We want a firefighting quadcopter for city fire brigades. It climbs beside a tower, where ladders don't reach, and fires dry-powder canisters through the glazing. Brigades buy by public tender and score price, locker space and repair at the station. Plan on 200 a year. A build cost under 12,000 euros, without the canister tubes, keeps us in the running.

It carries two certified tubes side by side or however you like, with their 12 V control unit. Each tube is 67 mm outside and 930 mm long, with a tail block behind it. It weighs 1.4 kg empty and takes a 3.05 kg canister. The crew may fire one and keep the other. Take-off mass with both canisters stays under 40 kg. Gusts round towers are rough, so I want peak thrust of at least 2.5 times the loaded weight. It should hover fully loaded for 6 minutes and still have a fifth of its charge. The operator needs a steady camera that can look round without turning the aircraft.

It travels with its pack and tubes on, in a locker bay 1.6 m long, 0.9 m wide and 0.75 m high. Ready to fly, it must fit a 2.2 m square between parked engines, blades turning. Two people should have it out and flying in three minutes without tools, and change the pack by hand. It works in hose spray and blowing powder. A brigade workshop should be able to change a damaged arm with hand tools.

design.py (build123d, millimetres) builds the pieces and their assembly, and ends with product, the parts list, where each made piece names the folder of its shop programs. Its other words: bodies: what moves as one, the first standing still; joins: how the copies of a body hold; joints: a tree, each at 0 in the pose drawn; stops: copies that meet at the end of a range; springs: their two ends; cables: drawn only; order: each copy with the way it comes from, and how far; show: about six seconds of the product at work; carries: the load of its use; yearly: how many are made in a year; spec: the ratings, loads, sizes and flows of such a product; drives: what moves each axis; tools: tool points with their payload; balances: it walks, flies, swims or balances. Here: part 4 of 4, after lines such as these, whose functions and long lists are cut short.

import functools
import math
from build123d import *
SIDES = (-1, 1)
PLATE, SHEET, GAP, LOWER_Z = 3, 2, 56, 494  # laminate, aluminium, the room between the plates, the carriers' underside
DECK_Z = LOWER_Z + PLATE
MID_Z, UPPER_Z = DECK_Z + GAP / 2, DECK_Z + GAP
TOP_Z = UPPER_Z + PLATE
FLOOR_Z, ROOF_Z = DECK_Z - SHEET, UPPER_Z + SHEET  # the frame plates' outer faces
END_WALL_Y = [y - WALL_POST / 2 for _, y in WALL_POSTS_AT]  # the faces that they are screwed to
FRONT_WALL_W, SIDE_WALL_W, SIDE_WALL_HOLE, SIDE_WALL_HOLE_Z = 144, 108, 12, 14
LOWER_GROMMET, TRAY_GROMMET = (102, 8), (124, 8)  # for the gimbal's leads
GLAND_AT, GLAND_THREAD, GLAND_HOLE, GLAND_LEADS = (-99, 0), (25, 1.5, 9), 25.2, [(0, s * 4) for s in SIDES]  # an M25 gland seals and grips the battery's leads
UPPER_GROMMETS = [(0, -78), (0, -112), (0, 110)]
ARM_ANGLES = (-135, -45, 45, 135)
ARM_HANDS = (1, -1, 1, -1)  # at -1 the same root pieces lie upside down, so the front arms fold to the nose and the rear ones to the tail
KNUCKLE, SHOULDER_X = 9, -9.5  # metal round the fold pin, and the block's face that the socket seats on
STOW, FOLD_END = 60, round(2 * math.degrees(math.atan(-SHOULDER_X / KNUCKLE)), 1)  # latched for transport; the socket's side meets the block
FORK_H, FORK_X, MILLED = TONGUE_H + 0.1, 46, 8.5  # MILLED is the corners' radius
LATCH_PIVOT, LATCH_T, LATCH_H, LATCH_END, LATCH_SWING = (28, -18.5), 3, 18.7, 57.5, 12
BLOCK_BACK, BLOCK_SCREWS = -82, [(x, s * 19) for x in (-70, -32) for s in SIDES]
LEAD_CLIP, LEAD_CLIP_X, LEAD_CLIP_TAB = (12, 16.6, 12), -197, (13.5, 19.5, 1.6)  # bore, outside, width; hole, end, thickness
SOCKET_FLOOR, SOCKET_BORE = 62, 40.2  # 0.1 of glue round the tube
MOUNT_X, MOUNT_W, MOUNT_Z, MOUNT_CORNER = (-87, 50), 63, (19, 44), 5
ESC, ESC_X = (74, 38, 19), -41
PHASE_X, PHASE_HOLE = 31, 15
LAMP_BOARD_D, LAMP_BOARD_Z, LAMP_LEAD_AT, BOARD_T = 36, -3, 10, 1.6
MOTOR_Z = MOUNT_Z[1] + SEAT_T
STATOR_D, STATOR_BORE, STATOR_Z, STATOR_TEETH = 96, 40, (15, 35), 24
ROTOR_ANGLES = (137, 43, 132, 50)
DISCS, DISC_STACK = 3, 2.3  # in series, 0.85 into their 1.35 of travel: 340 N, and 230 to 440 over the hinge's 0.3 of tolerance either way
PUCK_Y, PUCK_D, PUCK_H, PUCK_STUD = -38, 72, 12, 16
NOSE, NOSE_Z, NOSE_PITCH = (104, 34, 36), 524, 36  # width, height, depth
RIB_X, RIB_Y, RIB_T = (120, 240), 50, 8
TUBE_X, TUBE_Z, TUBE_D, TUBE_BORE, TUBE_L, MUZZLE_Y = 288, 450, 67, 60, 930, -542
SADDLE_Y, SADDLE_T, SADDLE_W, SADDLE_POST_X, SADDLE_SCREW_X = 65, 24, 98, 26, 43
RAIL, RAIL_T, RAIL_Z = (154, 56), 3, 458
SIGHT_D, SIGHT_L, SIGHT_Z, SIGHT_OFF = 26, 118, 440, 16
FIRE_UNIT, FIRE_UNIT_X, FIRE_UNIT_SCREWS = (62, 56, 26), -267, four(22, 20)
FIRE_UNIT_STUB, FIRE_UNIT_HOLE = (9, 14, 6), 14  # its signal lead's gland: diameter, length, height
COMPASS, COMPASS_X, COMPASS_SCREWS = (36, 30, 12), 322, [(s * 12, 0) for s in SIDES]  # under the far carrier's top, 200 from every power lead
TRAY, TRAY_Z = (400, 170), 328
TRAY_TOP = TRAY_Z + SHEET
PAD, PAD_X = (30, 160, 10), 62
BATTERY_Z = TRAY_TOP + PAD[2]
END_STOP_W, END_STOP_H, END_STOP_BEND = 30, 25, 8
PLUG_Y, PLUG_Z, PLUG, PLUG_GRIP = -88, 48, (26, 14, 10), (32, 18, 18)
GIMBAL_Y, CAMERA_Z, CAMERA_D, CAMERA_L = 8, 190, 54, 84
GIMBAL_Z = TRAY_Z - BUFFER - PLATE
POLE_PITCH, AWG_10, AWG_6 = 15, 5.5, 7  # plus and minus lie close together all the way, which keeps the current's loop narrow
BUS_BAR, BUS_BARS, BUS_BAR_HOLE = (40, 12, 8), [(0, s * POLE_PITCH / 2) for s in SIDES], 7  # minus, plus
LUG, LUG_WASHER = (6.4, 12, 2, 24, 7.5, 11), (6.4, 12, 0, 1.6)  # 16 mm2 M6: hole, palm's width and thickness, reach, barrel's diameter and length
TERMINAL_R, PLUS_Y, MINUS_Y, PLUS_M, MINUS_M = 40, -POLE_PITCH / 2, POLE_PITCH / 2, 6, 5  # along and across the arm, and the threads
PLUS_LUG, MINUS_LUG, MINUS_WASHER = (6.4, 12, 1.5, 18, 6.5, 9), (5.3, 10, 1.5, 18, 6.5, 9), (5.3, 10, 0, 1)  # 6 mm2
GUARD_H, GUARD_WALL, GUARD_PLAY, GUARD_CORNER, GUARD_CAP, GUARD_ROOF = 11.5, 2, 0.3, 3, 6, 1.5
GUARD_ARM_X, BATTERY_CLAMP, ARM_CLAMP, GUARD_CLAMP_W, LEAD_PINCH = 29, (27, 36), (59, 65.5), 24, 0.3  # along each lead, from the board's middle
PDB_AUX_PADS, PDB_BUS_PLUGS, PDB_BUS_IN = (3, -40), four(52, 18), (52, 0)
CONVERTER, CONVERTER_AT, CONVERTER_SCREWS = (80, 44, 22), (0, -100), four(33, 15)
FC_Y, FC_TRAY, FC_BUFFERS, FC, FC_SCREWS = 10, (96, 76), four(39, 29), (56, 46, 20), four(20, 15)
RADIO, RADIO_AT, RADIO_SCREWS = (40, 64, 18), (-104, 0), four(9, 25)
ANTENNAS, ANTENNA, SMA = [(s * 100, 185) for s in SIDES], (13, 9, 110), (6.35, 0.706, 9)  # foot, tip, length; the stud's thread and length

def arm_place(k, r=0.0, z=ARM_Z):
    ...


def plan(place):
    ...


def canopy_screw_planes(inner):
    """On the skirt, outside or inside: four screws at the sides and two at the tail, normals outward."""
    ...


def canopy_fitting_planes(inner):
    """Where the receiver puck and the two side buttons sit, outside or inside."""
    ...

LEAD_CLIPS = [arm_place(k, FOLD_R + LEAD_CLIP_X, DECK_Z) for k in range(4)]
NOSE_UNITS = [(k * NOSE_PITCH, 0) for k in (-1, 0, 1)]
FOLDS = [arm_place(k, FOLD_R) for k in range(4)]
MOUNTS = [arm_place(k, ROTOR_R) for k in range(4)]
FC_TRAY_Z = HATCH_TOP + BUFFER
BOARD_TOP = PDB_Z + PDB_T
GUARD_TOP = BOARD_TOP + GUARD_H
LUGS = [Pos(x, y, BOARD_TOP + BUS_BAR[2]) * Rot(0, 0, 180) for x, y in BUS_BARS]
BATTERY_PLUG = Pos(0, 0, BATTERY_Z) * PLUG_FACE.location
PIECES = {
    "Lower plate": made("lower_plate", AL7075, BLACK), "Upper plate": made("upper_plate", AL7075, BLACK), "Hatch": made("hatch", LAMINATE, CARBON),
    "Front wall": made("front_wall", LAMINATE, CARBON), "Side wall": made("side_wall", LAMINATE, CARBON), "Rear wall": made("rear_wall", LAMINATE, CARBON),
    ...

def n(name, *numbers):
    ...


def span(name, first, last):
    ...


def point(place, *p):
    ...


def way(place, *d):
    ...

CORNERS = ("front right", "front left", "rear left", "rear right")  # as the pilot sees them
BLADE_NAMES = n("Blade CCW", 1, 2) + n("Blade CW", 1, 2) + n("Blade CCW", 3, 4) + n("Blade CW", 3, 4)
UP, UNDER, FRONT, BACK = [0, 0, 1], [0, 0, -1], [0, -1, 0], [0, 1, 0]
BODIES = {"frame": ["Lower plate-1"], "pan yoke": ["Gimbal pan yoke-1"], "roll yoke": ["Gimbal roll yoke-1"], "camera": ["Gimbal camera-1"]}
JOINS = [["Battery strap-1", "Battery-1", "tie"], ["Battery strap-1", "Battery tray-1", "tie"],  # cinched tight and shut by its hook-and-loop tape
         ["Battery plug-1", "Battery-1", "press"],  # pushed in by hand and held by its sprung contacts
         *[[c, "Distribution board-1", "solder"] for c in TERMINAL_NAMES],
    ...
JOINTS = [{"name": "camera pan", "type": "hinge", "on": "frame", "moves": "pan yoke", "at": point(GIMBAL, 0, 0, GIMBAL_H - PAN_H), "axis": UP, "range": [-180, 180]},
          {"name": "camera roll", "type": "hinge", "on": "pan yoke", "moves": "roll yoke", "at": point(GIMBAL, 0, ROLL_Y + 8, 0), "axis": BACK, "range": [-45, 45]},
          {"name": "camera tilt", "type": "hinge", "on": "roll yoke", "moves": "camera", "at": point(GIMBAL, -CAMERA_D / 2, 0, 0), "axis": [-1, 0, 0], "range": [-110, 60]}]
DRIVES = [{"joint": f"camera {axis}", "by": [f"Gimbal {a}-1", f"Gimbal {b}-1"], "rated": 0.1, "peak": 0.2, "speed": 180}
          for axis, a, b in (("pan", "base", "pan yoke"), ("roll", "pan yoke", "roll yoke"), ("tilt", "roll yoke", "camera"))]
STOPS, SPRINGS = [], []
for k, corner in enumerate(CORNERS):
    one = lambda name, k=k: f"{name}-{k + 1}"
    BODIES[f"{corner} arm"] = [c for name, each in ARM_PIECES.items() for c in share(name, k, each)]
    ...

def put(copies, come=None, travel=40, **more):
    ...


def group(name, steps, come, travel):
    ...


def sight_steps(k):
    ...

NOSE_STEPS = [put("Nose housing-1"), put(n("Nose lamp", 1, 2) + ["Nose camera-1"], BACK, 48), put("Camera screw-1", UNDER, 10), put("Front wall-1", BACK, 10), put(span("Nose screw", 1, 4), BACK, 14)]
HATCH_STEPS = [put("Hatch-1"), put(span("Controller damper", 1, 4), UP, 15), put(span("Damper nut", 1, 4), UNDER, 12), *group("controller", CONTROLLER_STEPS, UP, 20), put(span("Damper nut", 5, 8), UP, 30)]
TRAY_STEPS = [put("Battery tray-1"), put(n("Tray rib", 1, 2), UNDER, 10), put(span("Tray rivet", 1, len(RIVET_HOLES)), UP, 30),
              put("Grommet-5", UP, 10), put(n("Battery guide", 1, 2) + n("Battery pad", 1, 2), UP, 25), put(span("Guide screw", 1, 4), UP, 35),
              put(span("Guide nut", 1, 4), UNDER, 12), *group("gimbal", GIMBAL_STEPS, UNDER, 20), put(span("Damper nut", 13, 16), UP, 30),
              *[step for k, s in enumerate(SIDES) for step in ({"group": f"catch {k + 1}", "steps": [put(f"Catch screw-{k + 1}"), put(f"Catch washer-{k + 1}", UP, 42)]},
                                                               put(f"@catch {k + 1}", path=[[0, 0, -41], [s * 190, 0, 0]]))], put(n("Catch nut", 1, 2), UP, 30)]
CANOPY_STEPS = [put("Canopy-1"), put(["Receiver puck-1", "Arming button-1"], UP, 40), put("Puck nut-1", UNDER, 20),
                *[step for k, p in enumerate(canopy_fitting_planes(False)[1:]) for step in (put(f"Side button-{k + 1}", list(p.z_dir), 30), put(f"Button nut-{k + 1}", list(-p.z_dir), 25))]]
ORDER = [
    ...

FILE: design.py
    *group("nose", NOSE_STEPS, FRONT, 40), put(span("Wall screw", 1, 4), FRONT, 40), *group("hatch", HATCH_STEPS, UP, 20), put(span("Hatch screw", 1, 4), UP, 50),
    *group("tray", TRAY_STEPS, UNDER, 30), put(span("Tray screw", 1, 4) + span("Thumb screw", 1, 4), UNDER, 20),
    *group("canopy", CANOPY_STEPS, UP, 130), *[put(f"Canopy screw-{k + 1}", list(p.z_dir), 15) for k, p in enumerate(canopy_screw_planes(False))],
    put(span("Blade hub", 1, 4), UP, 20), put(span("Hub screw", 1, 16), UP, 30), put(span("Pivot sleeve", 1, 8), UP, 20),
    *[put(span("Disc spring", 1, 8 * DISCS)[k::DISCS], UP, 20) for k in range(DISCS)], put(span("Disc washer", 1, 8), UP, 20), put(n("Blade washer", *range(1, 16, 2)), UP, 20),
    put(BLADE_NAMES, UP, 40), put(n("Blade washer", *range(2, 17, 2)), UP, 20), put(span("Blade bridge", 1, 4), UP, 20), put(span("Pivot screw", 1, 8), UP, 35),
    put("Battery-1", path=[[0, 0, END_STOP_H - PAD[2] + 2], [0, -400, 0]]), put("Battery strap-1", in_place="tied"), put("Battery plug-1", [-1, 0, 0], 20),
    *[put([f"Payload tube-{k}", f"Tube tail-{k}"], BACK, 1100) for k in (1, 2)], put(span("Tube cap", 1, 4), UNDER, 45), put(span("Cap screw", 1, 8), UNDER, 50),
    *sight_steps(0), *sight_steps(1),
]


# ---- Electrics
# 53 V rail (60.9 V full): battery with its own short-circuit protection, anti-spark plug, two 6 AWG leads through a gland, lugs on the board's two bus bars; up to 95 A in hover, 4 x 110 A for seconds.
#   Each rotor motor: three 10 AWG phase leads from its speed controller (126 A at peak), which takes a bus lead from a sealed plug and two 10 AWG leads
#   from lugs on the board's terminals: red on plus (M6), black on minus (M5).
#   The controllers read the rotor's place from the phases: there are no encoders and no brakes. Each feeds its tip lamp with 12 V, 0.04 A.
# 12 V rail, 10 A: converter, fed through the board's fuse. Gimbal 0.7 A, nose lamps 0.5 A, payload unit 2 A, which feeds both tubes and sights.
# 5 V rail, 5 A: converter to flight controller, which feeds the receiver puck, the compass and the buttons, and passes 12 V on to the radio and the nose camera.
# Signals: flight controller to the board's bus (the four drives), to the radio and to the payload unit; gimbal and nose camera to the radio, which has a coaxial lead to each antenna.
# The heading comes from the compass under the far carrier, where the hover current makes 1.5 uT; the puck's own, which sees 5, is the spare and is corrected for the current.
# The lugs lie sealed in their guard under the hatch; the phase leads part at bullet plugs under the motor seat, which aren't drawn
# A small unit's lead is one sheathed cable with all its cores, and ends in the unit's own keyed plug, which isn't drawn
# Stop: the arming button and the handset's guarded command make the flight controller cut all four drives; the battery's switch and plug cut every rail.
def cable(d, colour, *stations):
    """A station is body, place, point, direction; a bare point and direction lie on the frame."""
    stations = [s if len(s) == 4 else ("frame", Location(), *s) for s in stations]
    return {"d": d, "finish": f"{colour} rubber", "through": [[body, point(place, *p), way(place, *Vector(to).normalized())] for body, place, p, to in stations]}


OUT, IN = (1, 0, 0), (-1, 0, 0)
ESC_FACE = ESC_X + ESC[0] / 2
LEAD_BOW = 42  # the loop behind each root block gives the 18 mm that stowing draws out, and 28 at the fold's end


def arm_cables(k):
    arm, fold, mount, board, hand = f"{CORNERS[k]} arm", FOLDS[k], MOUNTS[k], arm_place(k, 0, GUARD_TOP), ARM_HANDS[k]
    bus = [math.copysign(v, s) for v, s in zip(PDB_BUS_PLUGS[0], plan(fold))]
    aside = -math.copysign(1, bus[0] * bus[1])
    cables = []
    for d, colour, y, rise in ((AWG_10, "red", PLUS_Y, 35), (AWG_10, "black", MINUS_Y, 35), (3, "grey", 0, 26.5)):
        s = 2 * y / POLE_PITCH
        bolted = [("frame", board, (x, y, 0), OUT) for x in (TERMINAL_R + PLUS_LUG[3], ARM_CLAMP[1] + 1)]
        start = bolted if s else [((*bus, BOARD_TOP), UP), ("frame", board, (64, 19 * aside, 14), (1, -0.5 * aside, 0))]
        gripped = [("frame", LEAD_CLIPS[k], (x, 2.85 * s, LEAD_CLIP[1] / 2 + (-1.3 if s else 3.6)), OUT) for x in (-7, 7)]
        # Through the fold they lie one above the other, so that all bend alike round the roller
        hinge = [("frame", fold, (-138, hand * (LEAD_BOW if s else LEAD_BOW + 6), 5 * s), OUT), *[("frame", fold, (x, 0, 5 * s), OUT) for x in (BLOCK_BACK - 4, SHOULDER_X)], *[(arm, fold, (x, 0, 5 * s), OUT) for x in (FORK_X - 4, SOCKET_FLOOR + 4)]]
        cables.append(cable(d, colour, *start, *gripped, *hinge, (arm, mount, (13, 9 * s, 0), OUT), (arm, mount, (13 + rise / 2, 9 * s, rise / 2), UP),
                            (arm, mount, (13, 9 * s, rise), IN), (arm, mount, (ESC_FACE, 11.5 * s, rise), IN)))
    cables += [cable(AWG_10, colour, (arm, mount, (ESC_FACE, 5.6 * s, 28), OUT), (arm, mount, (PHASE_X + x - 17, 3.2 * s, 28), OUT), (arm, mount, (PHASE_X + x, 3.2 * s, 45), UP),
                     (arm, mount, (PHASE_X + x, 3.2 * s, MOTOR_Z + STATOR_Z[0]), UP)) for colour, x, s in (("blue", -1.85, -1), ("yellow", 3.7, 0), ("orange", -1.85, 1))]
    return cables + [cable(2, "white", (arm, mount, (ESC_FACE, 14, 29), OUT), (arm, mount, (22, 5, 17), UNDER), (arm, mount, (MOUNT_X[1] + LAMP_BOARD_Z - BOARD_T, 0, -LAMP_LEAD_AT), OUT))]


WALL_X, WALL_HOLE_Z = RIB_X[0] - PLATE / 2, MID_Z + SIDE_WALL_HOLE_Z


def payload_cables(s):
    """From the payload unit to the tail and the sight of the tube on side s."""
    def start(y, rise):
        z = WALL_HOLE_Z + rise
        first = [((FIRE_UNIT_X + s * 2, y, TOP_Z), UNDER), ((FIRE_UNIT_X + s * 20, y, z), (s, 0, 0))]
        behind = [((-WALL_X - 6, y, z), OUT), ((-WALL_X + 6, y, z), OUT), ((-92 - y, 35, z), BACK), ((0, 90 + y, z), OUT), ((92 + y, 35, z), FRONT)]  # round the hatch's opening
        return first + (behind + [((x, y, z), OUT) for x in (WALL_X - 6, WALL_X + 6, TUBE_X - 50)]) * (s > 0)

    x, sight_x = s * TUBE_X, s * (TUBE_X + SADDLE_W / 2 + RAIL_T + SIGHT_OFF)
    tube = cable(3, "black", *start(1.9, 1.2), ((x + s * 12, 40, MID_Z), BACK), ((x, 100, MID_Z - 5), (0, 1, -0.3)), ((x - s * 27, 210, TUBE_Z + 27), BACK), ((x - s * 26, MUZZLE_Y + TUBE_L - 22, TUBE_Z + 26), BACK))
    sight = cable(2.5, "black", *start(-1.4, 2), ((sight_x, 45, MID_Z - 10), (0, 1, -0.6)), ((sight_x, SIGHT_L / 2 + 24, SIGHT_Z + 22), UNDER), ((sight_x, SIGHT_L / 2, SIGHT_Z), FRONT))
    return [tube, sight]


CONVERTER_Y, CONVERTER_TOP = CONVERTER_AT[1], DECK_Z + CONVERTER[2]
FC_Z = FC_TRAY_Z + PLATE + FC[2] / 2
FC_FRONT = FC_Y - FC[1] / 2
RADIO_FRONT, RADIO_Z = RADIO_AT[1] - RADIO[1] / 2, ROOF_Z + RADIO[2] / 2
(_, BUS_Y), (_, FEED_Y), (_, COAX_Y) = UPPER_GROMMETS
NOSE_BACK = END_WALL_Y[0] - PLATE


def through_roof(x, y):
    return [((x, y, ROOF_Z + 3), UNDER), ((x, y, UPPER_Z - 3), UNDER)]


def to_gimbal(s):
    (x, y), (tray_x, _), side = LOWER_GROMMET, TRAY_GROMMET, 7.5 + 2.5 * s
    return [*[((x, y + 3 * s, z), UNDER) for z in (DECK_Z + 3, FLOOR_Z - 3)], *[((tray_x, y + 3 * s, z), UNDER) for z in (TRAY_TOP + 3, TRAY_Z - 3)],
            ((100, GIMBAL_Y + side, GIMBAL_Z - 10), IN), ((math.sqrt(23.4 ** 2 - side ** 2), GIMBAL_Y + side, GIMBAL_Z - 10), IN)]


def through_side_wall(s):
    """Outward, under the payload leads."""
    return [((s * x, -0.5, WALL_HOLE_Z - 1.9), (s, 0, 0)) for x in (WALL_X - 6, WALL_X + 6)]


def battery_cable(s, colour, lug, seal):
    """200 of it hangs free under the gland, so that the plug can be pulled and laid aside."""
    x, y, z = GLAND_AT[0], GLAND_AT[1] + seal[1], BATTERY_Z + PLUG_Z
    return cable(AWG_6, colour, ("frame", BATTERY_PLUG, (6 * s, 0, PLUG_GRIP[2]), UP), ((-142, PLUG_Y + 36, z + 6 * s - 8), BACK), ((-118 - 5 * s, y + 4, z + 25), (0.5, 0.2, 1)),
                 *[((x, y, at), UP) for at in (FLOOR_Z - 32, DECK_Z + 6)], ((x + 23, y, MID_Z + 3), OUT),
                 *[("frame", lug, (along, 0, GUARD_H - BUS_BAR[2]), IN) for along in (BATTERY_CLAMP[1] + 1, LUG[3])])


def antenna_cable(s, x, y):
    start = RADIO_AT[0] + 8 * s, RADIO_AT[1] + RADIO[1] / 2, RADIO_Z
    return cable(2.8, "brown", (start, BACK), ((-30, COAX_Y - 2 * s, RADIO_Z + 3), OUT), *through_roof(3 * s, COAX_Y), ((s * 30, COAX_Y + 6, UPPER_Z - 14), (s, 0.3, 0)),
                 ((x - s * 8, y - 30, UPPER_Z - 10), (0.4 * s, 1, 0)), ((x, y, DECK_Z + 24), UNDER), ((x, y, FLOOR_Z + SMA[2]), UNDER))


CABLES = [
    *[battery_cable(*lead) for lead in zip(SIDES, ("black", "red"), LUGS, GLAND_LEADS)],
    *[antenna_cable(s, *p) for s, p in zip(SIDES, ANTENNAS)],
    *[c for k in range(4) for c in arm_cables(k)],
    *[cable(2.5, colour, ((s * PDB_AUX_PADS[0], PDB_AUX_PADS[1], BOARD_TOP), UP), ((s * 8, -62, CONVERTER_TOP + 16), FRONT), ((s * 12, CONVERTER_Y + 16, CONVERTER_TOP), UNDER)) for s, colour in ((1, "red"), (-1, "black"))],
    cable(4, "black", ((3, FEED_Y, CONVERTER_TOP), UP), ((3, FEED_Y, ROOF_Z + 4), UP), ((18, -80, FC_Z), BACK), ((20, FC_FRONT, FC_Z), BACK)),
    cable(3, "grey", ((-10, FC_FRONT, FC_Z), FRONT), ((-6, -50, FC_Z), FRONT), *through_roof(0, BUS_Y + 4), ((14, -52, MID_Z + 14), (0.5, 1, 0)), ((PDB_BUS_IN[0], -16, MID_Z + 14), BACK), ((*PDB_BUS_IN, BOARD_TOP), UNDER)),
    # The leads of puck and buttons lie in loops, so that the canopy lifts 150 and a hand reaches their plugs
    cable(3, "black", ((0, PUCK_Y, canopy_fitting_planes(False)[0].origin.Z - 12), UNDER), ((0, PUCK_Y - 14, FC_Z + 5), FRONT), ((-2, -95, FC_Z + 8), FRONT), ((34, -122, FC_Z - 2), OUT),
          ((62, -85, FC_Z + 8), BACK), ((30, -50, FC_Z + 8), (-1, 0.6, 0)), ((8, FC_FRONT, FC_Z + 4), BACK)),
    cable(3, "black", ((-FC[0] / 2, FC_Y + 10, FC_Z), IN), ((RADIO_AT[0] + RADIO[0] / 2, FC_Y - 10, RADIO_Z + 3), IN)),
    *[cable(2.5, "black", (tuple(p.origin - p.z_dir * 22), tuple(-p.z_dir)), ((s * 130, -50, FC_Z - 8), BACK), ((s * 128, 70, FC_Z - 8), BACK), ((s * 96, 104, FC_Z - 12), (-s, 0, 0)),
            ((s * 68, 50, FC_Z), FRONT), ((s * FC[0] / 2, FC_Y - 4, FC_Z + 4), (-s, 0, 0))) for s, p in zip((1, -1), canopy_fitting_planes(False)[1:])],
    *[cable(3, "black", ((0.8 * x, CONVERTER_Y - CONVERTER[1] / 2, DECK_Z + 17), FRONT), ((x, NOSE_BACK + 7, NOSE_Z), FRONT), ((x, NOSE_BACK, NOSE_Z), FRONT)) for x, _ in NOSE_UNITS[::2]],
    cable(3, "black", ((RADIO_AT[0] - 6, RADIO_FRONT, RADIO_Z), FRONT), ((-30, FEED_Y + 4, RADIO_Z + 16), (1, -0.3, 0)), *through_roof(-3, FEED_Y), ((0, NOSE_BACK + 7, NOSE_Z), FRONT), ((0, NOSE_BACK, NOSE_Z), FRONT)),
    cable(4, "black", ((CONVERTER[0] / 2, CONVERTER_Y, DECK_Z + 12), OUT), ((90, -60, DECK_Z + 42), (0.7, 1, 0)), *to_gimbal(1)),
    cable(2.5, "grey", ((RADIO_AT[0] + 6, RADIO_FRONT, RADIO_Z), FRONT), ((-22, BUS_Y - 3, RADIO_Z + 12), OUT), *through_roof(3.5, BUS_Y - 3), ((26, BUS_Y + 2, MID_Z + 10), OUT),
          ((98, -60, DECK_Z + 44), (0.7, 1, 0)), *to_gimbal(-1)),
    cable(3.5, "black", ((-CONVERTER[0] / 2, CONVERTER_Y, DECK_Z + 12), IN), ((-88, -58, DECK_Z + 42), (-0.5, 1, 0)), *through_side_wall(-1),
          ((FIRE_UNIT_X + 25, -4.8, WALL_HOLE_Z - 3), IN), ((FIRE_UNIT_X, -4.8, TOP_Z), UP)),
    cable(2.5, "black", ((-FC[0] / 2, FC_Y - 16, FC_Z - 4), IN), ((-100, -62, FC_Z - 2), (-1, -0.4, -0.2)), *[((x, -67, TOP_Z + 1.5), IN) for x in (-185, -212)], ((-250, -58, TOP_Z + 3), (-1, 0.2, 0)),
          ((FIRE_UNIT_X, -FIRE_UNIT[1] / 2 - FIRE_UNIT_STUB[1], TOP_Z + FIRE_UNIT_STUB[2]), BACK)),
    cable(3, "grey", ((-20, FC_FRONT, FC_Z), FRONT), ((-12, -54, FC_Z), FRONT), *through_roof(-3.5, BUS_Y - 1), ((14, BUS_Y - 9, MID_Z + 5), OUT), ((86, -52, DECK_Z + 50), (0.5, 1, 0)), *through_side_wall(1),
          ((TUBE_X - 50, -3, WALL_HOLE_Z - 1.9), OUT), ((COMPASS_X - COMPASS[0] / 2, -3, UPPER_Z - COMPASS[2] / 2), OUT)),
    *payload_cables(-1), *payload_cables(1),
]


def each(joint, value):
    return {f"{corner} {joint}": value for corner in CORNERS}


def latches(angle):
    return {**each("lock 1", angle), **each("lock 2", angle)}


def blades(angle):
    return {f"{corner} blade {i + 1}": angle * math.copysign(1, math.sin(math.radians(ARM_ANGLES[k] - ROTOR_ANGLES[k] - 180 * i))) for k, corner in enumerate(CORNERS) for i in (0, 1)}


SHOW = [{"move": {**blades(-80), **latches(LATCH_SWING)}, "seconds": 0.7}, {"move": each("fold", STOW), "seconds": 0.9}, {"move": latches(0), "seconds": 0.3},
        {"move": latches(LATCH_SWING), "seconds": 0.3}, {"move": each("fold", 0), "seconds": 0.9}, {"move": {**blades(0), **latches(0)}, "seconds": 0.7},
        {"move": {**each("rotor", 720), "camera pan": 45, "camera tilt": -45, "camera roll": 25}, "seconds": 1.3, "steady": True, "light": True},
        {"move": {**each("rotor", 1800), "camera pan": 0, "camera tilt": 0, "camera roll": 0}, "seconds": 1.3, "steady": True, "light": True}]

CANISTER_KG, PEAK_THRUST = 3.05, 285
product = {
    "name": "Firefighting quadcopter", "yearly": 200, "pieces": PIECES, "bodies": BODIES, "joins": JOINS, "joints": JOINTS, "stops": STOPS, "springs": SPRINGS, "drives": DRIVES,
    "tools": [{"on": f"Payload tube-{k + 1}", "at": [s * TUBE_X, MUZZLE_Y + TUBE_L / 2, TUBE_Z], "payload_kg": CANISTER_KG} for k, s in enumerate(SIDES)],
    "carries": [{"on": n("Payload tube", 1, 2), "newtons": round(2 * 9.81 * CANISTER_KG)}],
    "balances": True, "cables": CABLES, "order": ORDER, "show": SHOW,
    "spec": {"grams": 27100, "volts": 53.2, "watts": 5000, "loads": [{"on": "Motor base-1", "newtons": PEAK_THRUST, "way": UP}]},
}
